Shops in malls and pedestrian streets want small orders taken to their customers without sending staff, and they want the same machine to carry their advertising. They need a six-wheeled delivery robot, about knee high, that drives among people on paving, ramps and low kerbs, in rain as well as indoors.

The buyer is an integrator who fits each robot to one customer's site. He loads the adverts, which must be seen from the front, both sides and above, and stands his own 8 mm flag poles on it. He expects to exchange battery, fuses, displays and computer on site.

The hold stays locked until the right customer arrives, then opens and shuts by itself. Staff must be able to open it with the power dead. Nobody may be hurt by it, or by the robot touching them.

This is a mid-priced product: cost matters, but less than safe behaviour in public. The maker is a small robot builder with a metal and plastics workshop. It assembles by hand, and cannot pay for hard steel tools for large pieces.

| Target | Value |
|---|---|
| Volume | 50 a year |
| Length, width, height without flags, hold shut | at most 900, 700, 700 mm |
| Turning about | within a 1.0 m circle |
| Mass, empty | at most 50 kg (two people lift it) |
| Cargo | 10 kg, at least 18 litres |
| Speed | 6 km/h |
| Running time | 5 h on a charge |
| Loaded, wet ramp | 1 in 8, up and parked |
| Loaded, dry step | 20 mm, from rest |
| Stop after power loss, level, full speed | at most 1.0 m |
| Contact with an obstacle at 0.5 m/s, loaded | no damage |
| Closing hold touches a hand | turns back at 25 N or less |
| Weather | steady rain |

The designer's answer:

I start with the weight, because ramp, brakes and bumper all follow from it. My mass estimate is 37 kg. A cautious sum over the pieces comes to 42.5 kg, so I size with 42.5 + 10 = 52.5 kg, or 515 N, until a sample has been weighed.

**Turning six wheels on the spot**

Plain tyres at all corners would have to scrape sideways. At the brief's limit of 60 kg loaded, shared equally, the four corner tyres carry 392 N. With axles 240 mm fore and aft and a friction of 0.6, the scraping moment is 0.6 × 392 × 0.24 = 56 N m. Across a track of 562 mm that takes 100 N a side, and a driven middle tyre under 98 N grips only 59 N. Swivel castors avoid this, but a 210 mm castor with 40 mm of trail sweeps a 290 mm circle. Two abreast use 580 of the 700 mm, and leave only 120 mm for a chassis between them.

So I drive only the middle pair and put omni wheels at the corners. Their rollers run sideways while the robot spins about the middle axle. Eleven large cupped rollers and eleven small ones nest into each other, which keeps the tread almost continuous. The farthest point is a corner wheel's outer shoulder, 449 mm from the turning centre.

The ramp asks for 515 × 0.124 = 64 N, plus some 15 N of rolling drag. That is 79 × 0.105 / 2 = 4.1 N m a wheel. A gearless hub motor rated at 5 N m, with 13 N m peak, does this without a gearbox in the chassis. At 910 degrees a second the wheel runs at 1.67 m/s, which is 6 km/h. The shell of each motor is also the rim, turned from 6061 aluminium.

The motor's steel axle is 17 mm thick with a 9 mm bore for the leads, and a clamp sits in a flat on it. With 134 N on the wheel and 97 mm from tread to beam, the moment is 13 N m. The section at the flat has about 396 mm³, so it sees 33 MPa, which leaves room for jolts.

**Keeping the driven pair on the ground**

With six rigid wheels, a 20 mm bump under a front wheel lifts the middle one on that side by 10 mm, and its drive is gone. I therefore join the drive wheel and the rear wheel of each side in a bogie, and give each front wheel its own sprung arm. The bogie's pivot stands 130 mm behind the drive axle and 110 mm ahead of the rear one, so by leverage the drive wheel gets only 46 percent. A coil spring 50 mm ahead of the pivot, squeezed by 18 mm, pushes with about 110 N and shifts 110 × 50 / 240 = 23 N a side onto the drive wheel. I estimate 268 N on the two driven tyres, good for 90 N in the wet, before the pull itself unloads them.

Rubber buffers end the bogie's swing at 12 degrees each way. That is 50 mm of height between its two wheels. Beams and arms are milled from 20 mm plate, and turn on 16 mm steel pins screwed into cross bars inside the chassis pan.

**A body for fifty a year**

I could let the shells carry the load, but large bonded shells would then need close moulds. Instead a bent 3 mm aluminium pan and a welded frame of 20 × 20 × 2 mm tube carry the load, and the skin carries only light fittings such as the pods and flag holders. Shells, tray and tub are vacuum formed from ABS, 3 mm for the shells, on cheap moulds. That asks for draft and for edges routed afterwards. The bosses are screwed to the frame, and the shells are bonded to them in a jig, so errors of forming do not have to be bent away.

Shapes with undercuts, such as the hump, the pods and the lid bay's liner, are sintered from nylon. Flat plates are cut by laser. Only the rollers justify injection moulds: 44 of each size in a robot make 2,200 a year.

**A lid that works alone, over a dry hold**

A lid pushed up by gas springs would open, but could not shut itself. Mine turns on a 12 mm shaft, driven by a self-locking worm gear motor through a 20 to 60 tooth stage. Lifting about 2.4 kg at 0.26 m takes 6 N m, against 9.5 N m rated. A slip clutch lets a hand move the lid without stripping the worm. A pin in a slot ends the swing at 75 degrees.

A soft switch strip along the lid's back and sides trips at 20 N, and the motor's current is limited as well. The lock's claw turns round a striker under a steel keeper, so a pull on the lid goes into the frame and not into the servo. A wire from a knob behind the battery hatch opens the claw without power.

The two goose necks reach the lid from under the edge of its opening, which leaves holes that rain could find. A liner therefore forms a gutter round the tub, with a cup round each neck, and four hoses lead the water through the floor. The lid's cable enters on the hinge axis, where it only twists.

**Stopping and touching**

Each drive axle carries a spring-applied brake of 5 N m. Together they give 2 × 5 / 0.105 = 95 N. The loaded robot has 73 J at full speed, so once the brakes have closed it stops in 0.77 m, or 0.81 m where wet tyres hold only 90 N. Hand levers free the wheels for pushing, and the stop loop keeps the robot from driving with a brake latched off.

The bumper floats on two rubber mounts with 8 mm of travel. Rising to 2 kN they take 8 J, and the robot brings 6.6 J at 0.5 m/s. The controller must keep to that speed within 1 m of anything the scanners see.

**Power, bought units and assembly**

The battery holds 504 Wh, and the mean load is 100 W. Motor kits, brakes, tyres, bearings, wheel driver, computer, displays and sensors are bought. Motor leads leave the hollow axles inboard, and reach the driver with slack for the bogie's swing.

Suspension, wheel driver and converter go on the pan first. The welded frame follows, then the other electronics and the lid drive, liner, tray, hump and shells, then the finished wheels, and after them the tub and the lid. Of the lid, the skin is bonded last, on 2 mm shims, so errors of the hinge do not show in its gap.

**Against the brief**

- Size: met. 791 mm over the stop button, 612 mm over the reflectors, 611 mm high with the lid shut.
- Turning: met, a 0.90 m circle.
- Mass: met, 37 kg estimated and 42.5 kg at the cautious sum. The larger pack, the belts and the foam nose asked for below must share the 7.5 kg that this leaves.
- Cargo: met. The tub holds about 21 litres. With all 98 N of cargo on the middle of one deck tube, that tube sees 98 × 364 / (4 × 787) = 11 MPa, against some 65 MPa beside a weld.
- Speed: to be tested. The motors' 910 degrees a second give 6.0 km/h on a 105 mm wheel, with nothing in hand for the squash of the tyres. The motors need about 950.
- Running time: to be tested. On paper it is 504 / 100 = 5.04 h, with no reserve for an aged pack. The pack must grow to 630 Wh, to give 5 h at 80 percent, and by 0.8 kg.
- Wet ramp: to be tested. By calculation it takes 79 N of about 90 N climbing, and 64 N parked, so the margin on wet paving is thin. The pull also tips the bogies about their pivots, 115 mm up, and takes up to 79 × 115 / 240 = 38 N off the driven tyres. That costs 13 N of grip and leaves 77 N, which is 2 N short for climbing. The slope moves some weight back onto them; how much has to be worked out, and the belts asked for in the next point must pull here too.
- Dry step of 20 mm: missed from rest. I estimate a needed friction of 0.73, and count on 0.60 in the dry. It needs a run-up. A toothed belt from each drive wheel must turn the rear one too, behind a guard that keeps fingers out; room for both has to be worked out.
- Power-loss stop: to be tested. By calculation it is 0.81 m on wet level ground, and each tenth of a second that the brakes take to close adds 0.17 m. Down a ramp it is longer: 73 / (90 − 64) = 2.8 m when wet. The controller must keep to 0.5 m/s there. If the brakes take a tenth of a second to close, the robot first gains 0.1 × 64 / 52.5 = 0.12 m/s, and stops in 0.06 + 10 / (90 − 64) = 0.44 m.
- Contact at 0.5 m/s: to be tested. The mounts have the energy, but a post in the middle bends the beam until it about reaches the tray. A blow at 6 km/h is more than they take, so the wheel driver must itself stop the robot once the computer no longer reports a fresh scan. Even at 0.5 m/s a leg against a wall takes some 1.8 kN, so the bumper needs a soft foam nose to spare leg and beam. The brief's length leaves 900 − 791 = 109 mm for it; its depth, and the ground sensor's view over it, have to be worked out.
- Touch on the lid: to be tested. The strip trips at 20 N, but the front edge relies on the current limit, so the strip must run there too.
- Rain: to be tested. Seams, gutter and hatch are sealed on paper only.
- Flag poles: to be tested. The bores are 8 mm wide and 27 mm deep, with no play, so the fit depends on the pole. The bores must be 8.2 mm. The buyer must also be asked for the size of his flags, for their wind load on the 3 mm shell is not worked out.
- Exchange on site: partly missed. Battery and fuses are reached through a hatch with four screws. For a display, tape or silicone is cut. A side display is 211 mm long over its ears and must be tilted out through a 210 mm opening in the shell, which is still to be tried. The opening is also no higher than the display, 116 mm, and must be 215 by 120 mm. For the computer, shell bonds must be cut, which is the price of shells bonded where they stand. It needs a sealed hatch, whose place has to be worked out, and screws that can be reached through it, for the present ones sit between bulkhead and liner.
- Locking, opening and shutting alone: to be tested. The lid drive has the torque, but the software that recognises the customer is not in the model and has to be written.
- Opening with dead power: met, but the hatch's four screws come out first. Then the knob frees the lid, and a hand lifts it against the clutch, with (3 × 5 + 6) / 0.47 = 45 N at the front edge.
- Volume: the processes suit 50 a year. Cost: not costed; the parts list must be priced before release.

The adverts show at the front, on both sides and on the lid. Seen square on, though, the black surrounds hide the lowest 19 mm and the top 3 mm of the side displays and the lowest 23 mm of the front one. The surrounds, and the shells behind them, must open over the whole of each display, and the side windows and the visor must reach lower to cover these openings.

None of these changes is in the model that follows yet. All of them must be built and tested before the robot is released.

design.py (build123d, millimetres) builds the pieces and their assembly, and ends with product, the parts list, where each made piece names the folder of its shop programs. Its other words: bodies: what moves as one, the first standing still; joins: how the copies of a body hold; joints: a tree, each at 0 in the pose drawn; stops: copies that meet at the end of a range; couples: gears, screws, belts and cables; rolls: how it runs on the floor; springs: their two ends; cables: drawn only; order: each copy with the way it comes from, and how far; show: about six seconds of the product at work; along: threaded on before the wire is fixed; carries: the load of its use; yearly: how many are made in a year; spec: the ratings, loads, sizes and flows of such a product; drives: what moves each axis; tools: tool points with their payload. Part 1 of 5:

FILE: design.py
"""Six-wheeled delivery robot. X forward, Y left, Z up; the origin is on the floor between the drive wheels."""

import functools
import math

from build123d import *


SIDES = (1, -1)  # left, right


def polar(radius, degrees, x=0, y=0):
    return x + radius * math.cos(math.radians(degrees)), y + radius * math.sin(math.radians(degrees))


def grid(dx, dy, x=0, y=0):
    return [(x + i * dx / 2, y + j * dy / 2) for i in SIDES for j in SIDES]


def both(half, axis=0):
    """A symmetric outline from its half."""
    return [*half, *(tuple(-v if k == axis else v for k, v in enumerate(p)) for p in reversed(half) if p[axis])]


# The skin: five crowned faces, blended into each other. A crown is a radius.
NOSE, NOSE_Z, NOSE_CROWN_PLAN, NOSE_CROWN_SIDE = 325, 200, 700, 680
TAIL, TAIL_CROWN_PLAN, TAIL_CROWN_SIDE = -405, 900, 2500
WAIST, WAIST_X, WAIST_Z, FLANK_CROWN_PLAN, FLANK_CROWN_END = 242, 10, 235, 2750, 780
ROOF, ROOF_X, ROOF_CROWN_SIDE, ROOF_CROWN_END = 526, -260, 3600, 1100
HUMP, HUMP_X, HUMP_RUN = 18, -160, 110
SHOULDER_BLEND, CORNER_BLEND = 60, 100
SKIN_CENTRE, SKIN_RAYS, SKIN_RINGS = (-35, 0, 120), 104, 36
WALL, TRIM_WALL, BOND, SEAM = 3, 2, 0.2, 0.8
BED = 1.2 * BOND  # a glue line on the free face of a forming
SHELL = (-WALL, 0)  # each layer from inside to outside, measured from the skin
TRIM = (BOND, BOND + TRIM_WALL)
HATCH, HATCH_SEAL = (3, 5.5), (-1, 3)  # the seal is drawn unsqueezed
GLASS = (TRIM[1] + BOND, TRIM[1] + BOND + WALL)
LID_GAP, EDGE_LIP, EDGE_BULB, EDGE_GRIP = 2, 0.8, 5, 4  # the lid's soft rim: air under it, its lips' thickness, its width beside the skin and on it
EDGE_LAYER = (TRIM[1] + LID_GAP, TRIM[1] + LID_GAP + WALL + 2 * EDGE_LIP)
LID_LAYER = (EDGE_LAYER[0] + EDGE_LIP, EDGE_LAYER[1] - EDGE_LIP)
LEDGE = (LID_LAYER[0] - BED - TRIM_WALL, LID_LAYER[0] - BED)  # under the lid's pane and its bed of silicone
BEAD = (-WALL, -0.8)  # the sealant in the seams

# Silver shells, in side view (x, z) or front view (y, z)
SILL_Z, FRONT_SEAM_X, REAR_SEAM_X, HUMP_SEAM_Z, HUMP_SEAM_Y = 137, 62, -368, 419, 83
SHOULDER_SEAM = [(28, 357), (135, 399, 500), (225, 463)]
SEAM_STEP_Z, SEAM_STEP_R = 252, 7  # behind the window frame
HUMP_SEAM = [(-301, HUMP_SEAM_Z), (-152, 507)]
HUMP_LIP, HUMP_TIP_X = 2, -160  # the wall that the scoop leaves along this seam, and the wings' blunt ends under the lid surround
SHOULDER_EDGE = [(208, 452), (180, 465, 100), (30, 492, 1500), (-142, 497.5, 20), (-157, 503)]  # under the lid surround
VISOR_OPENING = both([(0, 271, 1800), (176, 282, 48), (191, 400, 300), (192, 480, 10)])
CHIN_NOTCH = both([(223, 125, 7), (223, 146, 7), (147.5, 146, 8), (129.5, 199, 12)])  # the bumper gives way into it
SIDE_OPENING = (-240, -30, 250, 366, 10)
# Glazing and its black surrounds
WINDOW_FRAME = [(-358, 217, 25), (78, 248, 18), (38, 384, 45), (-160, 398, 2000), (-352, 397, 18)]
SIDE_WINDOW = [(-345, 242, 22), (56, 266, 16), (23, 378, 45), (-160, 392, 2000), (-342, 392, 14)]
FRAME_OPENING = (-232, -38, 266, 360, 6)  # the pane is bonded all round it
FRAME_SCREWS = [(37, 348), (62, 265)]
FRAME_PAD = (2.3, 12, 6)  # behind each of these screws: pilot, diameter, length
VISOR_SURROUND = both([(0, 261, 1800), (184, 273, 56), (198, 400, 300), (199, 456)])
VISOR_APERTURE = both([(168, 305, 35), (179, 445, 8)])
VISOR = both([(0, 292, 2500), (178, 298, 48), (189, 452, 3)])
LID_FRONT_Z = 457
LID_SURROUND = both([(-184, 0, 1800), (-172, 187, 40), (40, 196, 5000), (240, 200)], 1)
ROOF_OPENING = both([(-178, 0, 1800), (-167, 181, 36), (240, 192)], 1)
LID_APERTURE = both([(-170, 0, 1800), (-158, 173, 30), (300, 184, 10)], 1)
LID = both([(-175, 0, 1800), (-163, 176, 32), (40, 183, 5000), (300, 194)], 1)
LID_WINDOW = (-134, 168, -124, 124, 14)
CODE_WINDOW, CODE_BEZEL = (198, 236, -21, 21, 3.5), (193, 241, -25, 25, 3)
CODE_DISPLAY = (37, 35, 3)
GRILLES, GRILLE_HOLES, GRILLE_PITCH, GRILLE_D = [(-78, 183), (24, 187)], (10, 3), 2.5, 1.5
SPEAKER = (30, 11, 5)  # under the front grilles; the rear ones are vents
MEMBRANE = (28, 8, 35)  # behind each grille: length, width, radius
# The scoop ahead of the hump: the value in the middle, and what is added at the shoulder with the 2nd and 8th power
SCOOP_HALF, SCOOP_WALL, SCOOP_FLOOR, SCOOP_RAMP = 200, (-260, 38, 20), (502, -6, -10), (-207, 36, 10)
MICROPHONES, MICROPHONE_X, MICROPHONE_Z = (-45, -15, 15, 45), -268, 513
MICROPHONE_PORT, HUMP_DIMPLES = [(0, -10), (1.25, -10), (1.25, -1.6), (4.5, 1.2), (0, 1.2)], both([(-292, 77)], 1)
COLUMN_X, COLUMN_Y, COLUMN_D = -335, (65, 105), 12
# Camera head
HEAD_X, PAD_Z, PAD = -316, 548, (-366, -268, -70, 70, 10)
HOOD_X, CAMERA_Z, CAMERA = -255, 535, (96, 17, 22)
PLINTH_Z, PLINTH_FOOT, PLINTH_TOP = 572, (88, 126), (72, 72)
PLINTH_SCREWS = [(HEAD_X, side * 40) for side in SIDES]
DOME_D, CAP_D, CAP_Z = 34, 44, 611
HUMP_WEB = [(COLUMN_X, CAP_Z), (COLUMN_X, 512), (-268, 494), (-198, 494), (-176, 519), (-176, CAP_Z)]  # from each inner column, under the scoop
STALK = [(-29, -28, 20), (-27, -26, 42), (-11, -10, 56)]
# The antenna stands in the unpainted plinth, above the frame and the silver paint; the hole under it passes its plug
ANTENNA, ANTENNA_X, ANTENNA_Z, ANTENNA_PLAY = (20, 60, 12), HEAD_X - 23, PAD_Z - 1, 0.3
HUMP_LEADS_X, ANTENNA_LEAD_Y, ANTENNA_HOLE = HEAD_X - 21, 20, 10
# Black base
TRAY_Z, TRAY_RIM_Z, TRAY_INSET, TRAY_RADIUS, PLAN_Z = 72, 152, (14, 6), 15, 150
BUMPER_X, BUMPER_PROUD = 259, 3.6
BUMPER_ROWS = [(70, 11), (127, 11), (143, 2.5), (187, 2.5), (210, -10)]  # height, and how far the row stands forward
BUMPER = both([(240, 79), (240, 144), (146, 144, 10), (128, 197, 10)])
SCANNER_Z, SCANNER_SLOT = 167, (164, 22)
SCANNER_WINDOW, SCANNER_LAYER = both([(SCANNER_SLOT[0] / 2 + 8, SCANNER_Z + side * 17, 4) for side in SIDES]), (-WALL - 1.15, 1)
LAMP_Y, LAMP_Z, LAMP, LED_Y = 178, 107, (56, 13), 158
BAR = both([(136, 93, 3), (136, 120, 6), (117, 142, 6)])
BAR_T, BAR_SWITCH_T = 10, 2
SONAR_Y, SONAR_Z, SONAR_HOLE = 118, 220, 18.5
# Side pods and flag holders
POD_ROOT, POD_TIP, POD_Y, POD_Z, POD_SLOT = (-196, -89), (-156, -110), 277, (188, 227), (208, 220)
POD_SCREWS, POD_SCANNER, POD_LEAD_Z, POD_HOLE_X = [(-165, 199), (-114, 199)], (-135, 258), 204, -103
POD_DRAIN, PLATE_GROMMET_Z = (24, 243), 208  # the slot in the floor of the scanner's pocket: its length, and the y of its outer edge
PLUG_HOLE, GROMMET_SQUEEZE = 14, 0.8  # the hole passes a moulded USB-C plug
SCANNER_SCREW = 9
FLAG_AT = (136, 340)
FLAG_SEAT = [(3.3, 0), (34, 0), (34, 1.5), (33, 2.5), (3.3, 2.5)]
FLAG_HOLDER = [(0, 0), (31, 0), (31, 2), (17, 9), (17, 28), (15.5, 29.5), (0, 29.5)]
POLE_D, POLE_DEPTH, POLE_Z = 8, 27, 20.5

# Wheels. A wheel's pieces are drawn about Z, which points outboard from the middle of the tread; +X is down.
WHEEL_R, AXLE_PITCH, DRIVE_Y, OMNI_Y = 105, 240, 281, 277
CAP_Y, CAP_RING, CAP_RING_T = 302.5, (102, 117), 2
HUB_CAP = [(0, 1.5), (13, 1.5), (13, -5), (15.5, -5), (16.02, -4), (16.02, 0), (66.7, 0), (67, 0.3), (67, 1.3), (66.7, 1.6), (59, 3.5), (58.7, 3.5), (58.7, 1.7), (50.8, 1.7), (50.8, 3.5), (0, 3.5)]
BEAD_R, TYRE_W, TYRE_HOLES, TYRE_SIPES = 66, 50, 30, 48
TYRE_BORE = 127  # stretched onto the rim
TYRE_HOLE_RINGS = [(86, 7, 3), (75.5, 4, 9)]  # radius, diameter, first angle
TREAD_GROOVES = [(4.5, 103), (13, 100.8)]  # from the middle, root radius
# Hub motor; all wheel bearings have two rubber seals
MOTOR_SHELL = [(57.5, -15), (BEAD_R - 0.5, -15), (BEAD_R, -14.5), (BEAD_R, 16), (70, 16), (70, 19.5), (22, 19.5), (22, 21.5), (16.5, 21.5), (16, 21), (16, 16.3), (14, 16.3), (14, 15.3), (15.99, 15.3), (15.99, 6.5), (16.5, 6), (20, 6), (20, 16), (55, 16), (55, 11), (57, 11), (57, -14.5)]
MOTOR_COVER = [(15.5, -31), (21.5, -31), (22, -30.5), (22, -19), (70, -19), (70, -15), (56.94, -15), (56.94, -13), (56.5, -12.5), (19, -12.5), (18.49, -13), (18.49, -21.5), (15, -21.5), (15, -30.5)]
COVER_SCREWS = [polar(61.5, 15 + 60 * k) for k in range(6)]
AXLE_D, AXLE_FLAT, AXLE_BORE, LEAD_HOLE_Z, SEAL_TRACK = 17, 7, 9, -7, 19.92
# Spring-applied friction brake: its rotor sits on two flats of the motor's cover, its body on a carrier on the axle
BRAKE_Z, BRAKE_LEAD_AT, ROTOR_FLATS, ROTOR_SEAT_Z = -37, (-41, 109), 38, -22.5
BRAKE_BODY = [(23, BRAKE_Z), (48, BRAKE_Z), (48, -36), (45, -36), (45, -31.8), (48, -31.8), (48, -20, 0.5), (25.5, -20), (25.5, -23.9), (43, -23.9), (43, -27.1), (25.5, -27.1), (25.5, -31), (23, -31)]
BRAKE_CARRIER = [(8.52, -52), (13.5, -52), (14, -51.5), (14, -40), (34, -40), (34, BRAKE_Z), (22.97, BRAKE_Z), (22.97, -33.5), (22.47, -33), (8.52, -33)]
BRAKE_SCREWS = [polar(28, 60 + 120 * k) for k in range(3)]
SET_SCREW_Z, SET_SCREW_FLAT = -46, (7.8, 8)  # the flat on the axle: from the axis, width
V_RING = [(48, -28), (52, -28), (52, -24), (49.5, -23), (54, -19.6), (53.4, -18.8), (48, -22.2)]  # on the brake; its lip is drawn a little into the motor's cover
LEVER_REACH, LEVER_LEAN, LEVER_SWING = 84, 50, 25
# Omni wheel: large cupped rollers and small ones in turn, on forks
ROLLERS, LARGE_AT, SMALL_AT, LARGE_HALF, SMALL_HALF = 11, 79, 86.5, 13.5, 11
LARGE_GROOVES, SMALL_GROOVES, GROOVE = (-4.5, 4.5), (-5.5, 0, 5.5), (1.2, 1.2)
LARGE_CORE = both([(2.6, 6.7), (4.4, 6.7), (4.6, 1, 0.7), (20.8, 1, 0.7), (21.3, LARGE_HALF), (22.8, LARGE_HALF), (23, 0)], 1)
SMALL_CORE = [*both([(2.2, 11.2), (3.8, 11.2), (4.1, 1, 0.7), (13.2, 1, 0.7), (13.5, SMALL_HALF), (15, SMALL_HALF), (15.2, 0)], 1), (2.08, 0)]
CORE_RIBS, RIB_T, RIB_HALF, RIB_DRAFT = 6, 1.3, 4.5, 1
FORK_W, FORK_GAP, FORK_TIP, FORK_ROUND, FORK_STEM, FOOT_AT, FOOT_D = 26, 23, 99, 12, 3.4, 44.5, 7
FORK = both([(FOOT_AT, FORK_STEM / 2), (64.4, FORK_STEM / 2, 1.5), (64.4, 13.3, 1), (72, 13.85), (82.1, 16.82, 0.5), (83.4, 13.8), (FORK_TIP, 13.8), (FORK_TIP, FORK_GAP / 2), (67.3, FORK_GAP / 2, 0.6)], 1)
SMALL_PIN, PIN_GRIP, SPIGOT_HOLE = (4, 28), 0.03, 4  # an m6 pin's hole is reamed so much under size
# The large roller's pin is pressed into its own fork up to the shoulder; its other spigot slides into the next fork
LARGE_PIN = [(0, -10.2), (1.5, -10.2), (1.98, -9.7), (1.98, -6.8), (2.5, -6.8), (2.5, 7), (2.015, 7), (2.015, 10), (1.7, 10.4), (0, 10.4)]
ROLLER_PHASE = 8
HUB_HALF, SOCKET_D, SOCKET_MOUTH = FORK_W / 2 - 0.1, 7.3, 8.7  # narrower than the forks, so that the rings clamp these
OMNI_HUB = [(14, -16), (20.5, -16), (21, -15.5), (21, -HUB_HALF), (51, -HUB_HALF), (51, HUB_HALF), (21, HUB_HALF), (21, 25), (20.5, 25.5), (16.5, 25.5), (15.99, 25), (15.99, 11.3), (16.85, 11.3), (16.85, 10), (15.99, 10), (15.99, -13), (14, -13)]
HUB_SCREW_R, HUB_THREAD, HUB_VOID_D = 30, 10, 14
HUB_SCREWS = [polar(HUB_SCREW_R, 120 * k) for k in range(3)]
BEARING_SPACER, AXLE_WASHER = (15.2, 20, 5), (10.5, 20, 4)  # bore, outside, length

SHEET, THIN_SHEET, BEND_R = 3, 2, 4
PAN_X, PAN_Y, PAN_Z = (-310, 262), 138, (TRAY_Z + WALL, 175)
BOGIE_X, ARM_X, PIVOT_Z, BOGIE_SWING, ARM_SWING = -130, 135, 115, 12, (-6, 12)
FULL_BUMP, CARRIER_RELIEF, AXLE_RELIEF = 15, 34, 24  # a beam's swing when a jolt squeezes its buffer, and the diameters that clear it in the shells' sills
BEAM_Y, BEAM_T, HUB_SEAT, HUB_D, HUB_NOTCH = (164, 184), 20, 30, 38, 44
HUB_Y, BOGIE_HUB_L, ARM_HUB_L, PIN_D, COLLAR_T = 143.1, 99, 52, 16, 4
PIN_SPIGOT, COLLAR_FLATS = 14, 24
CLAMP_PITCH, CLAMP_T, CLAMP_THREAD, SEAT_DEPTH = 30, 10, 14, 6.5
BUFFER, BUFFERS = 20, [BOGIE_X + 85, BOGIE_X - 85, AXLE_PITCH, ARM_X - 46]
# A spring ahead of each pivot presses the front wheel down, and on the bogie shifts weight from the idle wheel to the driven one
SPRING_REACH, SPRING_D, SPRING_WIRE, SPRING_NOTCH = 50, 19, 2.2, 34
SPRINGS = {"Arm": (ARM_X, 17, 6, 42), "Bogie": (BOGIE_X, 10, 8, 61)}  # pivot, the seat's land over it, active coils, free length
SPRING_SEAT = [(0, -3), (2.5, -3), (3.03, -2.4), (3.03, 0), (10, 0), (10, 2), (6.8, 2), (6.8, 8), (5.8, 9), (0, 9)]
PIVOT_CAP = [(3.3, 0), (HUB_D / 2, 0), (HUB_D / 2, 3.5), (HUB_D / 2 - 2, 5.5), (6.8, 5.5), (3.3, 2)]
GROMMET_AT, GROMMET_HOLE = (-82, 110), 20
CLINCH = {3: (4.2, 6.3, 1.5), 4: (5.4, 7.9, 2), 5: (6.4, 8.7, 2), 6: (8.7, 11, 4)}  # self-clinching nuts by thread: hole, diameter, height
PAN_WINDOWS = [(-265, -180, -100, 100, 15), (-160, -60, -60, 60, 15), (-30, 30, -60, 60, 15), (60, 150, -115, 115, 15)]
TRAY_SCREWS, TRAY_HOLE = [(x, side * 110) for x in (-285, -60, 195) for side in SIDES], 7  # wide, for the plastic to grow and shrink
TRAY_CUTOUTS = [[(x - a, 160, 9), (x + b, 160, 9), (x + b, 188, 9), (x + c, 188), (x + c, 260), (x - 16, 260), (x - 16, 188), (x - a, 188, 9)] for x, a, b, c in ((-AXLE_PITCH, 26, 40, 18), (AXLE_PITCH, 30, 26, 14))]
TRAY_CUTOUTS += [[(-70, 160, 9), (-36, 160), (-36, 140, 9), (26, 140, 9), (26, 188, 9), (16.5, 188), (16.5, 260), (-70, 260)]]  # the motor's leads dip into the step
# Welded frame
TUBE, TUBE_WALL, FRAME_Y, RAIL_X, UPRIGHT_X, TOP_Z = 20, 2, 202, (-300, 250), (-250, 205), 405
DECK_Z, DECK_TUBES, DECK_SCREW_Y, DECK_Y = PAN_Z[1] + TUBE, (-90, 45, 180), 110, 122
DECK_SCREWS, DECK_HOLE, RIVET_NUT_HOLE, RIVET_NUT_HEAD = [(x, side * DECK_SCREW_Y) for x in DECK_TUBES for side in SIDES], 6.5, 7, 1
DECK_TOP = DECK_Z + RIVET_NUT_HEAD + THIN_SHEET
BOLT_HOLE, TUBE_ACCESS = 6.6, 12
CROSS_TUBES = [(UPRIGHT_X[0], DECK_Z), (RAIL_X[1] - TUBE / 2, DECK_Z), *((x, TOP_Z) for x in UPRIGHT_X)]
FRAME_BOLTS = [(x, side * (FRAME_Y - TUBE / 2)) for side in SIDES for x in (-285, -85, 150)]
BULKHEAD_X, TAIL_PLATE_X, PLATE_Y, HOOP_Z = UPRIGHT_X[0] - TUBE / 2, -365, 130, 480
BULKHEAD_WINDOWS = [(-115, -55, 303, 355, 10), (-25, 85, 303, 355, 10), (-42, 42, 412, 462, 10)]  # air for the backs of the boards and the computer
NOSE_PLATE_X, NOSE_PLATE_Z, NOSE_SLOT_Z, SHELF_Z, FRONT_SCANNER_X = RAIL_X[1], 86, 128, 143, 288
# A blow on the bumper goes through two ribs up into the cross tube, and down through two tabs into the pan's floor
NOSE_RIB_Y, NOSE_RIB_DEPTH, NOSE_TAB_W, NOSE_TAB_PLAY = 77, 30, 40, 0.3
# The bosses are screwed to the frame; the shells, held in a jig by the lid's hinge, are then bonded to them where they stand
BOSS_D, PILOT, PILOT_DEPTH = 20, 2.8, 12
SIDE_BOSSES = {"rear sill": (-225, 210), "front sill": (-5, 210), "window": (-135, 377), "cheek": (125, 210)}
NOSE_BOSS, TAIL_BOSSES = (60, 232), {"lower tail": (118, 165), "upper tail": (116, 372)}
BUMPER_POSTS, BUMPER_POST, BUMPER_PILOT = [(side * 90, LAMP_Z) for side in SIDES], (25, 35, 44), (3.9, 25)
BUMPER_SCREWS = both([(0, 10.5)], 1)  # one above the other in each post
# The bumper's beam floats on a rubber mount on each post: their 8 mm of travel stop the loaded robot from 0.5 m/s with 2 kN
MOUNT_D, MOUNT_H, MOUNT_STUD, MOUNT_NUT, MOUNT_NOTCH, MOUNT_TRAVEL = 25, 20, 18, 6, 31, 8
BUMPER_BEAM, BUMPER_BEAM_T, BUMPER_BEAM_WEB, BUMPER_BEAM_SLOT = (-115, 115, LAMP_Z - 25, LAMP_Z + 25, 5), 16, 6.5, (20, 8)
# The depth sensor looks down at the pavement through the scanner's window, from above the scanner's plane
GROUND_SENSOR, GROUND_AT, GROUND_TILT, GROUND_SCREWS = (16, 44, 12), (308, 45, 175), 25, both([(-8, 15)], 1)
# Rear shell's fittings (y, z, hole) and the battery
REAR_FITTINGS = {"stop": (0, 380, 22.3), "switch": (-62, 345, 20.2), "socket": (-24, 330, 16.2)}
PANEL_SEAL = 0.8
HATCH_OPENING, HATCH_LAP, HATCH_LIP_X, HATCH_SCREWS = (-100, 100, 168, 302, 12), 8, -385, grid(170, 104, 0, WAIST_Z)
FAN_AT, FAN, FAN_PITCH, DUCT_FLOOR, DUCT_SEAL = (72, 370), (60, 15), 50, 2, (SHELL[0] - 3, SHELL[0] + 1)  # the seal is drawn unsqueezed
VENTS, VENT = [(FAN_AT[0], FAN_AT[1] + 12 * k) for k in range(-2, 3)], (56, 7)
COWL, COWL_W = [(-385, 48), (-426, 24, 10), (-426, -35), (-385, -35)], 70  # x, and height over the fan's middle
FAN_SLOTS = {0: 56, 10: 52, 20: 38}  # the guard cut into the tail plate: from the middle, length
BATTERY, BATTERY_SCREWS, BATTERY_LUG, BATTERY_PLUG, RELEASE_AT = (200, 140, 75), both([(86, 235)]), 4, (45, 250), (-86, 262)
BATTERY_STOP, BATTERY_PAD, BATTERY_PAD_GAP = (100, 32), (20, 96, 6), 4  # the hook over the pack's nose: width and reach; its foam pads, and what they are squeezed to
TAIL_NUTS = [*HATCH_SCREWS, *BATTERY_SCREWS, *grid(FAN_PITCH, FAN_PITCH, *FAN_AT)]
# Electrics: middle, size, pitch of the screws
STANDOFF_H, STANDOFF_HOLE, BOARD_T, SOCKET_H = 8, 4.2, 1.6, 6
DRIVER = ((0, 0), (97, 134, 31), (80, 144))
CONVERTER = ((195, 0), (74, 58, 32), (60, 68))
POWER_BOARD = ((0, 329), (140, 92), (130, 82))
CONTROL_BOARD = ((30, 336), (150, 90), (140, 80))
COMPUTER = ((0, 428), (130, 86, 57), (110, 44))
COMPUTER_SCREWS = grid(*COMPUTER[2], COMPUTER[0][0], COMPUTER[0][1] + 12)
PORT_X, PORT_Z, PORT_PITCH = (-277, -297), 412, 9  # two columns of four sockets in each side of the computer
DRIVER_SOCKETS, CONVERTER_SOCKETS = {"supply": (-38, 40), "CAN": (-38, -20), "stop": (-38, -40)}, {"in": (-29, -18), "out": (-29, 18)}
SIDE_DISPLAY = ((-135, 305), (190, 116, 9), (200, 90))
FRONT_DISPLAY = ((0, 350), (228, 136, 10), (238, 64))
LID_DISPLAY, LID_DISPLAY_BOSS = ((166, 0), (299, 226, 6), (200, 208)), (8, 5)
SADDLE, SADDLE_Y = (44, 42, 8), 157
POWER_PLUGS = {"battery": (-56, -21), "drives": (-56, 9), "converter": (54, 4), "charger": (52, -34), "stop": (2, 38), "enable": (18, 38), "key": (46, 28), "left brake": (-28, 39), "right brake": (34, 39)}
CONTROL_PLUGS = {
    "supply": (52, -34), "computer": (56, 34), "enable": (32, -37), "bumper": (19, -37), "left lamp": (7, -37), "right lamp": (-6, -37), "striker": (-20, -37), "lid": (-36, -37),
    "fan": (37, 37), "left sonar": (21, 37), "right sonar": (4, 37), "lock": (-14, 37), "hinge": (-30, 37), "serial": (-45, 37), "edge": (-58, 37),
}
# Lid, its drive and its lock. The lid's own places run forward (u), across (v) and up (w) from its floor's rear edge
HINGE_X, HINGE_Z, HINGE_D, LID_SWING, CROSS_PIN = -197, 486, 12, 75, (4, 18)
LID_ORIGIN, LID_TILT, INNER_LID, INNER_WALL = (-144, 0, 492), 5, (0, 376, -166, 166, 30), 2
NECK_R, NECK_W, NECK_FROM, HINGE_ARM_Y, HINGE_ARM_T, HINGE_ARM_SCREWS, CROSS_PIN_AT = 58, 10, -50, 117.3, 12, (19, 29), 40
BRACKET_T, HINGE_BRACKET_Y, MOTOR_BRACKET_Y, FOOT_T, SECTOR_SPACER = 5, 99.5, -69, 13, (HINGE_D + 0.2, 16, 10)
MODULE, PINION_TEETH, SECTOR_TEETH, SECTOR_SPAN, SECTOR_FROM, SECTOR_T, BACKLASH = 2, 20, 60, 90, -174, 5, 0.12
PINION_Z, PINION_W, PINION_BORE = HINGE_Z - MODULE * (PINION_TEETH + SECTOR_TEETH) / 2, 6, 21
STOP_PIN_D, STOP_PIN_FLATS, STOP_PIN_AT = 10, 17, (45, -97)  # stands in an arc slot of the sector, and ends the lid's swing; its radius and angle from the hinge
STOP_PIN = [(0, -17), (3.1, -17), (4, -16.1), (4, -4.5), (3.1, -4.5), (3.1, -2), (4, -2), (4, 0), (10, 0), (10, 4), (STOP_PIN_D / 2, 4), (STOP_PIN_D / 2, 17), (STOP_PIN_D / 2 - 1, 18), (0, 18)]
CLUTCH_D, CLUTCH_L, CLUTCH_FLANGE = 30, 31, 10.5  # the pinion slips in it before a hand strips the worm
GEARBOX_SCREWS = grid(48, 30, -11)
GEAR_SHAFT, KEY, KEY_Z, KEYWAYS = (10, 37), (3, 25), 19, (1.8, 1.4)  # it runs right through the clutch; key DIN 6885 A, and the depths of its ways in shaft and hub
TUB, TUB_WALL, TUB_DRAFT, TUB_FLANGE, GASKET_T, GASKET_GAP = (48, 331, -152, 152, 36), 2.5, 3, 13, 6, 4.2
STRIKER_U, SERVO_AT, SERVO_SCREWS, HORN_Z, CLAW_SWING = 359, (229, 0), grid(49.5, 10, -10.1), 16.4, 50
CLAW_T, KEEPER_T, KEEPER_X, KEEPER_POST, KEEPER_POST_Y = 5, 5, 210.5, (7.1, 25), 36
KEEPER_POSTS = both([(KEEPER_X, KEEPER_POST_Y)], 1)
STRIKER_SWITCH, SWITCH_SCREW_Y, SWITCH_EAR, STRIKER_MAGNET, STRIKER_FLATS = (12, 28, 6), 15, 3.5, (5, 2), (8, 5)
BEZEL_NOTCH = (48, 17)  # in the inner lid's rim: width, and the height left
STRIKER = [(0, 0), (5, 0), (5, -28), (3, -28), (3, -39.5), (7, -39.5), (7, -41.5), (4, -43.5), (0, -43.5)]
RELEASE_R, RELEASE_LUG = 16, (240, -56)  # the release wire's hole in the claw's tail; the stop of its sheath
# The liner closes the bay round the tub, and is the lid's gutter. Outlines in side view are its inner faces
LINER_WALL, LINER_JOINT_X, LINER_GAP, KERB_W = 2, 45, 4, -GASKET_GAP - TUB_WALL - 0.8
LOCK_OPENING, LOCK_COVER, LOCK_COVER_SCREWS, STRIKER_HOLE = (204, 260, -46, 46, 4), (346, 408.5, -60, 60, 10), both([(374, 52)], 1), (STRIKER_U + 1, 18)  # all of the lock comes out here
LINER_FLOOR = [(-180, 488.5), (-133, 483.5), (-126, 475), (223, 444.5), (290, 447)]
CUP, CUP_Y = [(-208, 493), (-208, 455), (-184, 420), (-150, 420), (-108, 446), (-108, 475), (-126, 476), (-150, 485)], (110.5, 138)
DRAINS, DRAIN_BORE, HOSE, HOSE_Z, HOSE_GRIP = [(x, side * 116) for x in (-176, 223) for side in SIDES], 8, (10.1, 13), (66, 404), 14
LINER_STAYS, LINER_FEET = both([(120, 462)]), both([(222, 80)], 1)  # on the bulkhead (y, z), and on the nose plate's flange (x, y)

# Screws: standard, thread, length. The machine screws' locking patch is polyamide (DIN 267-28), which does not attack ABS
SCREWS = {
    "Camera screw": ("ISO4762", 3, 8),
    "Plinth screw": ("TAPPING", 3.5, 16),
    "Hump screw": ("TAPPING", 3.5, 13),
    "Scanner screw": ("ISO7380", 3, 6),
    "Pod screw": ("TAPPING", 3.5, 13),
    "Flag screw": ("ISO4762", 6, 16),
    "Window frame screw": ("TAPPING", 2.9, 9.5),
    "Cover screw": ("ISO7380", 4, 12),
    "Brake screw": ("ISO10642", 4, 8),
    "Carrier screw": ("ISO4026", 5, 6),
    "Fork ring screw": ("ISO4762", 4, 10),
    "Pivot screw": ("ISO10642", 6, 16),
    "Clamp screw": ("ISO4762", 6, 20),
    "Frame bolt": ("ISO7380", 5, 8),
    "Tray screw": ("ISO7380", 5, 10),
    "Deck screw": ("ISO7380", 5, 16),
    "Tub screw": ("ISO7380", 5, 20),
    "Boss screw": ("TAPPING", 3.5, 13),
    "Bumper screw": ("TAPPING", 4.8, 25),
    "Liner screw": ("TAPPING", 3.5, 13),
    "Sensor screw": ("ISO7380", 3, 8),
    "Striker switch screw": ("ISO7380", 3, 6),
    "Power board screw": ("ISO7380", 3, 6),
    "Hatch screw": ("ISO4762", 4, 50),
    "Clutch screw": ("ISO4026", 4, 8),
    "Lid motor screw": ("ISO10642", 4, 12),
    "Lid screw": ("ISO4762", 4, 16),
    "Lid display screw": ("ISO7380", 3, 10),
    "Lock cover screw": ("TAPPING", 3.5, 13),
    "Bumper beam screw": ("ISO7380", 6, 12),
    "Striker screw": ("ISO7380", 4, 12),
    "Servo screw": ("ISO7380", 3, 6),
    "Claw screw": ("ISO7380", 3, 8),
    "Keeper screw": ("ISO7380", 4, 12),
    "Module screw": ("ISO7380", 3, 6),
    "Board screw": ("ISO7380", 3, 6),
    "Display screw": ("ISO7380", 3, 6),
    "Computer screw": ("ISO7380", 4, 10),
    "Fan screw": ("ISO7380", 4, 22),
    "Battery screw": ("ISO7380", 4, 10),
}

# ---------------------------------------------------------------- drawing aids

UP = (Align.CENTER, Align.CENTER, Align.MIN)
DOWN = (Align.CENTER, Align.CENTER, Align.MAX)
CUT = Mode.SUBTRACT


def facing(point, way, across=None):
    """The place at point whose Z looks along way."""
    return Plane(origin=point, x_dir=across, z_dir=way).location


def flank(y):
    """The side view's plane at y; it looks toward -Y."""
    return Plane.XZ.offset(-y)


def outline(corners):
    """A face from corners (u, v) or (u, v, radius)."""
    ring = corners if sum(a[0] * b[1] - a[1] * b[0] for a, b in zip(corners, [*corners[1:], corners[0]])) > 0 else corners[::-1]
    runs = []
    for before, here, after in zip([ring[-1], *ring], ring, [*ring[1:], ring[0]]):
        p = Vector(*here[:2])
        if len(here) == 2:
            runs.append([p])
            continue
        a, b = (Vector(*before[:2]) - p).normalized(), (Vector(*after[:2]) - p).normalized()
        half = math.radians(a.get_angle(b)) / 2
        back = here[2] / math.tan(half)
        runs.append([p + a * back, p + (a + b).normalized() * (here[2] / math.sin(half) - here[2]), p + b * back])
    with BuildSketch() as sketch:
        with BuildLine():
            for run, following in zip(runs, [*runs[1:], runs[0]]):
                if len(run) == 3:
                    ThreePointArc(*run)
                Line(run[-1], following[0])
        make_face()
    return sketch.sketch


def panel(u0, u1, v0, v1, radius=0):
    return outline([(u, v, radius)[: 3 if radius else 2] for u, v in ((u0, v0), (u1, v0), (u1, v1), (u0, v1))])


def turned(profile):
    """A solid of revolution about Z from corners (r, z)."""
    with BuildPart() as piece:
        with BuildSketch(Plane.XZ):
            add(outline(profile))
        revolve(axis=Axis.Z)
    return piece.part


def sleeve(bore, outside, length):
    with BuildPart() as piece:
        with BuildSketch():
            Circle(outside / 2)
            Circle(bore / 2, mode=CUT)
        extrude(amount=length)
    return piece.part


def bores(diameter, depth, places):
    """Drills that enter at each place against its Z."""
    return [place * Solid.make_cylinder(diameter / 2, depth, Plane.XY.offset(-depth)) for place in places]


def other_hand(shape):
    with BuildPart() as piece:
        add(shape.mirror(Plane.XZ))
    return piece.part


# ---------------------------------------------------------------- the skin


def blend(a, b, width):
    return max(a, b) + (max(width - abs(a - b), 0) / width) ** 3 * width / 6


def skin_level(x, y, z):
    """Zero on the skin, negative inside it."""
    rise = min(max((HUMP_X - x) / HUMP_RUN, 0), 1)
    nose = x - NOSE + (y**2 / NOSE_CROWN_PLAN + (z - NOSE_Z) ** 2 / NOSE_CROWN_SIDE) / 2
    tail = TAIL - x + (y**2 / TAIL_CROWN_PLAN + (z - WAIST_Z) ** 2 / TAIL_CROWN_SIDE) / 2
    side = abs(y) - WAIST + ((x - WAIST_X) ** 2 / FLANK_CROWN_PLAN + (z - WAIST_Z) ** 2 / FLANK_CROWN_END) / 2
    roof = z - ROOF + ((x - ROOF_X) ** 2 / ROOF_CROWN_SIDE + y**2 / ROOF_CROWN_END) / 2 - HUMP * rise**2 * (3 - 2 * rise)
    return blend(blend(blend(side, roof, SHOULDER_BLEND), nose, CORNER_BLEND), tail, CORNER_BLEND)


def skin_slope(x, y, z, step=0.01):
    level = skin_level(x, y, z)
    return level, [(v - level) / step for v in (skin_level(x + step, y, z), skin_level(x, y + step, z), skin_level(x, y, z + step))]


def on_skin(start, way, proud=0):
    """Where a line from inside the body stands so far proud of the skin."""
    near, far = 0, 700 / math.hypot(*way)
    for _ in range(21):
        middle = (near + far) / 2
        point = [s + middle * w for s, w in zip(start, way)]
        level, slope = skin_slope(*point)
        near, far = (middle, far) if level < proud * math.hypot(*slope) else (near, middle)
    return Vector(*point)


def skin_normal(point):
    return Vector(*skin_slope(*point)[1]).normalized()


def seat_on_skin(start, way, proud=0):
    """A place on the skin with Z outward and X level."""
    point = on_skin(start, way, proud)
    return facing(point, skin_normal(point), Vector(0, 0, 1).cross(skin_normal(point)))


def closed_curve(points):
    return Wire([Edge.make_spline(points, periodic=True, parameters=list(range(len(points) + 1)))])


def rays(rise):
    reach = (NOSE - TAIL) / 2 * math.cos(rise), WAIST * math.cos(rise), (ROOF - SKIN_CENTRE[2]) * math.sin(rise)
    return [(-reach[0] * math.cos(turn), -reach[1] * math.sin(turn), reach[2]) for turn in (math.tau * k / SKIN_RAYS for k in range(SKIN_RAYS))]


@functools.cache
def skin(proud):
    """The whole body as one solid, lofted through rings from the sill to the middle of the roof."""
    centre = (*SKIN_CENTRE[:2], SKIN_CENTRE[2] + proud / 10)
    rings = [[on_skin(centre, way, proud) for way in rays(math.radians(89.7 * k / SKIN_RINGS))] for k in range(SKIN_RINGS + 1)]
    crest = on_skin(centre, (0, 0, 1), proud)
    rings[-1] = [p.project_to_plane(Plane(crest, z_dir=skin_normal(crest))) for p in rings[-1]]
    return Solid.make_loft([closed_curve(ring) for ring in rings])


@functools.cache
def plan(proud):
    """The body's outline from above, for the base."""
    return closed_curve([on_skin((*SKIN_CENTRE[:2], PLAN_Z), way, proud) - Vector(0, 0, PLAN_Z) for way in rays(0)])


def cover(layer, view, shape, depth=500):
    """The part of a layer of the skin that lies within a shape, seen square to a plane."""
    with BuildPart() as piece:
        with BuildSketch(view):
            add(shape)
        extrude(amount=depth)
        add(skin(layer[1]), mode=Mode.INTERSECT)
        add(skin(layer[0]), mode=CUT)
    return piece.part


def grown(box, by):
    return box[0] - by, box[1] + by, box[2] - by, box[3] + by, box[4] + by


SONARS = [seat_on_skin((0, side * SONAR_Y, SONAR_Z), (1, 0, 0)) for side in SIDES]
FLAGS = [seat_on_skin((FLAG_AT[0], 0, FLAG_AT[1]), (0, side, 0)) for side in SIDES]
CODE_SEAT = seat_on_skin((sum(CODE_WINDOW[:2]) / 2 - 0.5, 0, WAIST_Z), (0, 0, 1), LID_LAYER[0] + 0.5)
FRAME_SEATS = {side: [seat_on_skin((x, 0, z), (0, side, 0), GLASS[0]) for x, z in FRAME_SCREWS] for side in SIDES}
SPEAKERS = [seat_on_skin((GRILLES[1][0], side * (GRILLES[1][1] + 2), WAIST_Z), (0, 0, 1), SHELL[0] - 0.12) for side in SIDES]
REAR_SEATS = {name: seat_on_skin((0, y, z), (-1, 0, 0)) for name, (y, z, _) in REAR_FITTINGS.items()}
GRILLE_POINTS = [(x + spot.position.X, side * (y + spot.position.Y)) for side in SIDES for x, y in GRILLES for spot in GridLocations(GRILLE_PITCH, GRILLE_PITCH, *GRILLE_HOLES)]
FRONT_SHELL = [(FRONT_SEAM_X, SILL_Z), (FRONT_SEAM_X, SEAM_STEP_Z, SEAM_STEP_R), (SHOULDER_SEAM[0][0], SEAM_STEP_Z), *SHOULDER_SEAM, (2 * NOSE, SHOULDER_SEAM[-1][1]), (2 * NOSE, SILL_Z)]
HUMP_SIDE = [(TAIL, HUMP_SEAM_Z), *HUMP_SEAM, (HUMP_SEAM[1][0], CAP_Z), (TAIL, CAP_Z)]
SIDE_SHELL = [(REAR_SEAM_X, SILL_Z), (FRONT_SEAM_X - SEAM, SILL_Z), (FRONT_SEAM_X - SEAM, SEAM_STEP_Z - 4), (SHOULDER_SEAM[0][0] - SEAM, SEAM_STEP_Z - 4, 5.5), *((x - SEAM, z + SEAM / 2, *r) for x, z, *r in SHOULDER_SEAM[:2]), *SHOULDER_EDGE, (HUMP_SEAM[0][0], HUMP_SEAM_Z - SEAM), (REAR_SEAM_X, HUMP_SEAM_Z - SEAM)]

# ---------------------------------------------------------------- shells and glazing


def raised_axle(pivot, reach):
    """An axle's place in side view at full bump."""
    return Pos(pivot, PIVOT_Z) * Rot(0, 0, math.copysign(FULL_BUMP, reach)) * Pos(reach, AXLE_DROP)


def make_front_shell():
    with BuildPart() as shell:
        with BuildSketch(Plane.XZ):
            add(outline(FRONT_SHELL))
            with Locations(raised_axle(ARM_X, ARM_AXLE)):  # room for the raised axles
                Circle(AXLE_RELIEF / 2, mode=CUT)
        extrude(amount=2 * WAIST, both=True)
        with BuildSketch(Plane.YZ):
            add(outline(VISOR_OPENING))
            add(outline(CHIN_NOTCH))
        extrude(amount=3 * NOSE, mode=CUT)
        add(skin(SHELL[1]), mode=Mode.INTERSECT)
        add(skin(SHELL[0]), mode=CUT)
        add(bores(SONAR_HOLE, 10, [seat * Pos(0, 0, 2) for seat in SONARS]) + bores(6.6, 10, [seat * Pos(0, 0, 2) for seat in FLAGS]) + bores(FRAME_PAD[0], 10, FRAME_SEATS[1] + FRAME_SEATS[-1]), mode=CUT)
    return shell.part


def side_outline():
    with BuildSketch() as shape:
        add(outline(SIDE_SHELL))
        for reach, relief in zip(BOGIE_AXLES, (CARRIER_RELIEF, AXLE_RELIEF)):  # room for the raised axles
            with Locations(raised_axle(BOGIE_X, reach)):
                Circle(relief / 2, mode=CUT)
    return shape.sketch


@functools.cache
def make_right_shell():
    with BuildPart() as shell:
        with BuildSketch(mode=Mode.PRIVATE) as shape:
            add(side_outline())
            add(panel(*SIDE_OPENING), mode=CUT)
            with Locations(*POD_SCREWS):
                Circle(2, mode=CUT)
            with Locations((POD_SCANNER[0], POD_LEAD_Z)):  # the scanner's lead
                Circle(PLUG_HOLE / 2, mode=CUT)
        add(cover(SHELL, Plane.XZ, shape.sketch))
    return shell.part


def make_left_shell():
    return other_hand(make_right_shell())


def make_rear_shell():
    with BuildPart() as shell:
        with BuildSketch(mode=Mode.PRIVATE) as shape:
            add(panel(-WAIST, WAIST, SILL_Z, HUMP_SEAM_Z - SEAM))
            add(panel(*HATCH_OPENING), mode=CUT)
            with Locations(*VENTS):
                SlotOverall(*VENT, mode=CUT)
        add(cover(SHELL, Plane.YZ.offset(REAR_SEAM_X - SEAM), shape.sketch, -100))
        for name, (_, _, hole) in REAR_FITTINGS.items():
            add(bores(hole, 10, [REAR_SEATS[name] * Pos(0, 0, 2)]), mode=CUT)
    return shell.part


def make_battery_hatch():
    """A lip inside the opening stiffens it against its seal."""
    with BuildSketch() as shape:
        add(panel(*grown(HATCH_OPENING, HATCH_LAP)))
        with Locations(*HATCH_SCREWS):
            Circle(2.25, mode=CUT)
    with BuildPart() as hatch:
        with BuildSketch(Plane.YZ.offset(HATCH_LIP_X)):
            add(panel(*grown(HATCH_OPENING, -1)))
            add(panel(*grown(HATCH_OPENING, -3.5)), mode=CUT)
        extrude(amount=-40)
        add(skin(HATCH[0] + 1), mode=Mode.INTERSECT)
        add(cover(HATCH, Plane.YZ, shape.sketch, -500))
    return hatch.part


def make_hatch_seal():
    return cover(HATCH_SEAL, Plane.YZ, panel(*grown(HATCH_OPENING, HATCH_LAP - 1)) - panel(*grown(HATCH_OPENING, 1)), -500)


def make_vent_cowl():
    """Roofs the fan's slots; the air leaves downward."""
    with BuildPart() as cowl:
        with BuildSketch(flank(FAN_AT[0])):
            with Locations((0, FAN_AT[1])):
                add(outline(COWL))
        extrude(amount=COWL_W / 2, both=True)
        with BuildSketch(flank(FAN_AT[0])):
            with Locations((TRIM_WALL, FAN_AT[1] - 2)):
                add(outline(COWL))
        extrude(amount=COWL_W / 2 - WALL, both=True, mode=CUT)
        add(skin(BED), mode=CUT)
    return cowl.part


def duct_wall():
    with BuildSketch() as ring:
        with Locations(FAN_AT):
            RectangleRounded(FAN[0] + 2 * WALL, FAN[0] + 2 * WALL, 4 + WALL)
            RectangleRounded(FAN[0], FAN[0], 4, mode=CUT)
    return ring.sketch


def make_fan_duct():
    """Leads all of the fan's air to the slots in the rear shell."""
    outlet = Plane.YZ.offset(TAIL_PLATE_X - FAN[1])
    with BuildPart() as duct:
        with BuildSketch(outlet):
            add(duct_wall())
        extrude(amount=-30)
        add(skin(DUCT_SEAL[0]), mode=Mode.INTERSECT)
        with BuildSketch(outlet):
            with Locations(FAN_AT):
                Rectangle(FAN[0] + 1, FAN[0] + 1)
            add(discs((FAN[0] - 3, [FAN_AT]), (4.5, grid(FAN_PITCH, FAN_PITCH, *FAN_AT))), mode=CUT)
        extrude(amount=-DUCT_FLOOR)
    return duct.part


def make_duct_seal():
    return cover(DUCT_SEAL, Plane.YZ, duct_wall(), -500)


@functools.cache
def make_right_seam_bead():
    with BuildSketch() as gap:
        add(outline([(20, SILL_Z), (70, SILL_Z), (70, 340), (SHOULDER_EDGE[0][0], 430), SHOULDER_EDGE[0], (130, 410), (20, 365)]))
        add([outline(FRONT_SHELL), outline(SIDE_SHELL)], mode=CUT)
    return cover(BEAD, Plane.XZ, gap.sketch)


def make_left_seam_bead():
    return other_hand(make_right_seam_bead())


def make_tail_seam_bead():
    with BuildSketch() as gap:
        add(panel(TAIL, SHOULDER_EDGE[-1][0], SILL_Z, PAD_Z))
        add([outline(SIDE_SHELL), outline(HUMP_SIDE), panel(TAIL, REAR_SEAM_X - SEAM, SILL_Z, HUMP_SEAM_Z - SEAM)], mode=CUT)
    return cover(BEAD, flank(WAIST), gap.sketch)


@functools.cache
def make_right_window_frame():
    with BuildPart() as frame:
        add(cover(TRIM, Plane.XZ, outline(WINDOW_FRAME) - panel(*FRAME_OPENING)))
        add(bores(3.2, 6, [seat * Pos(0, 0, 2) for seat in FRAME_SEATS[-1]]), mode=CUT)
    return frame.part


def make_left_window_frame():
    return other_hand(make_right_window_frame())


@functools.cache
def make_right_window():
    return cover(GLASS, Plane.XZ, outline(SIDE_WINDOW))


def make_left_window():
    return other_hand(make_right_window())


def make_frame_screw_pad():
    return sleeve(*FRAME_PAD)


def make_visor_surround():
    return cover(TRIM, Plane.YZ, outline(VISOR_SURROUND) - outline(VISOR_APERTURE))


def make_visor():
    return cover(GLASS, Plane.YZ, outline(VISOR))


def make_lid_surround():
    with BuildSketch() as shape:
        add(outline(LID_SURROUND))
        add(outline(LID_APERTURE), mode=CUT)
        with Locations(*GRILLE_POINTS):
            Circle(GRILLE_D / 2, mode=CUT)
    return cover(TRIM, Plane.XY.offset(LID_FRONT_Z), shape.sketch)


def lid_outline(inset):
    with BuildSketch() as shape:
        add(outline(LID))
        offset(amount=-inset)
    return shape.sketch


def make_lid_skin():
    return cover(LID_LAYER, Plane.XY.offset(LID_FRONT_Z), lid_outline(EDGE_BULB) - panel(*LID_WINDOW) - panel(*CODE_WINDOW))


def make_sensing_edge():  # the bulb is drawn without its contact chamber
    """The soft rim round the lid's back and sides; its lips are bonded over the skin's edge."""
    view = Plane.XY.offset(LID_FRONT_Z)
    with BuildPart() as rim:
        add(cover(EDGE_LAYER, view, outline(LID) - lid_outline(EDGE_BULB + EDGE_GRIP)))
        add(cover(LID_LAYER, view.offset(-1), lid_outline(EDGE_BULB)), mode=CUT)
    return rim.part


def make_lid_pane():
    """Lies flush in the lid, bonded onto its ledge."""
    return cover(LID_LAYER, Plane.XY.offset(LID_FRONT_Z), panel(*grown(LID_WINDOW, -BOND)))

PANE_LEDGE = (LID_WINDOW[0] - 6, *grown(LID_WINDOW, 16)[1:]), grown(LID_WINDOW, -5)  # the display comes out through it, rear edge first


def make_pane_ledge():
    return cover(LEDGE, Plane.XY.offset(LID_FRONT_Z), panel(*PANE_LEDGE[0]) - panel(*PANE_LEDGE[1]))


def make_code_bezel():
    """Stands in the lid, and holds the small display at the lid's slope."""
    with BuildPart() as lid:
        with BuildSketch(Plane.XY.offset(LID_FRONT_Z - 1)):
            add(panel(*grown(CODE_BEZEL, 2)))
            add(panel(*grown(CODE_WINDOW, -0.3)), mode=CUT)
        extrude(amount=100)
        add(skin(LID_LAYER[1] + BOND), mode=Mode.INTERSECT)
    with BuildPart() as bezel:
        add(cover((SHELL[1], LID_LAYER[1] + 1.75), Plane.XY.offset(LID_FRONT_Z), panel(*CODE_BEZEL)))
        add(lid.part, mode=CUT)
        with Locations(CODE_SEAT):
            Box(CODE_DISPLAY[0] + 0.4, CODE_DISPLAY[1] + 0.4, 10, align=UP, mode=CUT)
            Cylinder(5, 30, mode=CUT)
    return bezel.part


# ---------------------------------------------------------------- hump and camera head


def head_holes():
    """Through the hood's pad and the hump: the plinth's screws, the panoramic camera's lead and the antenna's."""
    return bores(4, 20, [Pos(x, y, PAD_Z) for x, y in PLINTH_SCREWS]) + bores(16, 20, [Pos(HEAD_X, 0, PAD_Z)]) + bores(ANTENNA_HOLE, 20, [Pos(HUMP_LEADS_X, ANTENNA_LEAD_Y, PAD_Z)])


def scoop(under):
    """The hollow between the lid and the hump, or the same grown by a wall."""
    sections = []
    for k in range(-11, 12):
        share = k / 10.5
        wall, floor, ramp = (a + b * share**2 + c * share**8 for a, b, c in (SCOOP_WALL, SCOOP_FLOOR, SCOOP_RAMP))
        wall, floor, ramp = wall - 0.9 * under, floor - under, ramp + under / 2
        sections.append((flank(share * SCOOP_HALF) * outline([(wall, floor, 6 + under), (ramp, floor, 12 + under), (ramp + 60, floor + 72), (wall - 9, floor + 72)])).wire())
    return Solid.make_loft(sections)


@functools.cache
def hump():
    foot, tip = (Vector(x, 0, z) for x, z in HUMP_SEAM)
    with BuildPart() as hollow:
        add(scoop(0))
        split(bisect_by=Plane(foot, z_dir=(tip - foot).cross(Vector(0, 1, 0))).offset(HUMP_LIP), keep=Keep.TOP)
    with BuildPart() as room:
        with BuildSketch(Plane.XY.offset(HUMP_SEAM_Z - 10)):
            add(panel(TAIL, HUMP_X + 30, -WAIST, WAIST))
        extrude(amount=200)
        add(skin(SHELL[0]), mode=Mode.INTERSECT)
        add(scoop(WALL), mode=CUT)
        with Locations(*[(COLUMN_X, side * y, HOOP_Z) for side in SIDES for y in COLUMN_Y]):
            Cylinder(COLUMN_D / 2, 100, align=UP, mode=CUT)
        with BuildSketch(*[flank(side * COLUMN_Y[0]) for side in SIDES]):
            add(outline(HUMP_WEB))
        extrude(amount=WALL / 2, both=True, mode=CUT)
    with BuildPart() as piece:
        with BuildSketch(Plane.XZ):
            add(outline(HUMP_SIDE))
        extrude(amount=WAIST, both=True)
        with BuildSketch():
            add(outline(ROOF_OPENING))
        extrude(amount=2 * CAP_Z, mode=CUT)
        add(skin(SHELL[1]), mode=Mode.INTERSECT)
        add(hollow.part, mode=CUT)
        add(room.part, mode=CUT)
        with Locations(*[(COLUMN_X, side * y, HOOP_Z) for side in SIDES for y in COLUMN_Y]):
            Cylinder(PILOT / 2, 14, align=UP, mode=CUT)
    return piece.part


def make_hump_middle():
    with BuildPart() as piece:
        add(hump())
        Box(-2 * TAIL, 2 * HUMP_SEAM_Y, CAP_Z, align=UP, mode=Mode.INTERSECT)
        with BuildSketch(Plane.YZ.offset(MICROPHONE_X)):  # a flat for the microphones' board
            add(panel(-54, 54, MICROPHONE_Z - 6, MICROPHONE_Z + 6))
        extrude(amount=5.2)
        with BuildSketch(Plane.XY.offset(CAMERA_Z - 12.3)):  # the hood drops in here
            add(panel(HOOD_X - CAMERA[2] - 8, HOOD_X, -55.3, 55.3))
        extrude(amount=30, mode=CUT)
        with Locations(*[facing((SCOOP_WALL[0] + SCOOP_WALL[1] * (y / SCOOP_HALF) ** 2 - 1.4, y, MICROPHONE_Z), (1, 0, 0)) for y in MICROPHONES]):
            add(turned(MICROPHONE_PORT), mode=CUT)
        add(bores(3, 2.2, [seat_on_skin((x, y, WAIST_Z), (0, 0, 1), 1) for x, y in HUMP_DIMPLES]), mode=CUT)
        add(head_holes(), mode=CUT)
    return piece.part


@functools.cache
def make_right_hump_wing():
    with BuildPart() as piece:
        add(hump())
        split(bisect_by=flank(-HUMP_SEAM_Y - BOND), keep=Keep.TOP)
        split(bisect_by=Plane.YZ.offset(HUMP_TIP_X), keep=Keep.BOTTOM)
    return piece.part


def make_left_hump_wing():
    return other_hand(make_right_hump_wing())


def make_camera_hood():
    """The pad on top of the hump, with the stereo camera's hood at its front."""
    with BuildPart() as bed:
        with BuildSketch(Plane.XY.offset(HOOP_Z)):
            add(panel(*grown(PAD, 25)))
        extrude(amount=100)
        add(skin(TRIM[0]), mode=Mode.INTERSECT)
        add(scoop(-0.4), mode=CUT)
    with BuildPart() as pad:
        with BuildSketch(Plane.XY.offset(PAD_Z)):
            add(panel(*PAD))
        extrude(amount=-24)
        fillet(pad.edges().group_by(Axis.Z)[-1], 2.5)
    with BuildPart() as hood:
        for x, width, low in ((HOOD_X, 122, CAMERA_Z - 13), (HOOD_X - 16, 152, CAMERA_Z - 16)):
            with BuildSketch(Plane.YZ.offset(x)):
                add(panel(-width / 2, width / 2, low, PAD_Z, 8))
        loft()
        fillet(hood.faces().sort_by(Axis.X)[-1].edges(), 1.5)
        add(pad.part)
        add(bed.part, mode=CUT)
        with BuildSketch(Plane.XY.offset(CAMERA_Z - 12)):
            add(panel(HOOD_X - CAMERA[2] - 4, HOOD_X - 2, -55, 55))
        extrude(amount=PAD_Z - CAMERA_Z + 11)
        with BuildSketch(Plane.YZ.offset(HOOD_X)):
            with Locations((0, CAMERA_Z)):
                RectangleRounded(CAMERA[0] + 0.6, CAMERA[1] + 0.6, 7.3)
        extrude(amount=-CAMERA[2] - 1, mode=CUT)
        add(bores(3.4, 28, [facing((HOOD_X, side * 22.5, CAMERA_Z), (1, 0, 0)) for side in SIDES]), mode=CUT)
        with BuildSketch(Plane.YZ.offset(HOOD_X)):  # the camera's plug
            with Locations((0, CAMERA_Z - 3)):
                RectangleRounded(PLUG_HOLE + 2, 10, 3)
        extrude(amount=-28, mode=CUT)
        with Locations((ANTENNA_X, 0, ANTENNA_Z)):  # locates the antenna
            Box(*(size + 2 * ANTENNA_PLAY for size in ANTENNA), align=UP, mode=CUT)
        add(head_holes(), mode=CUT)
    return hood.part
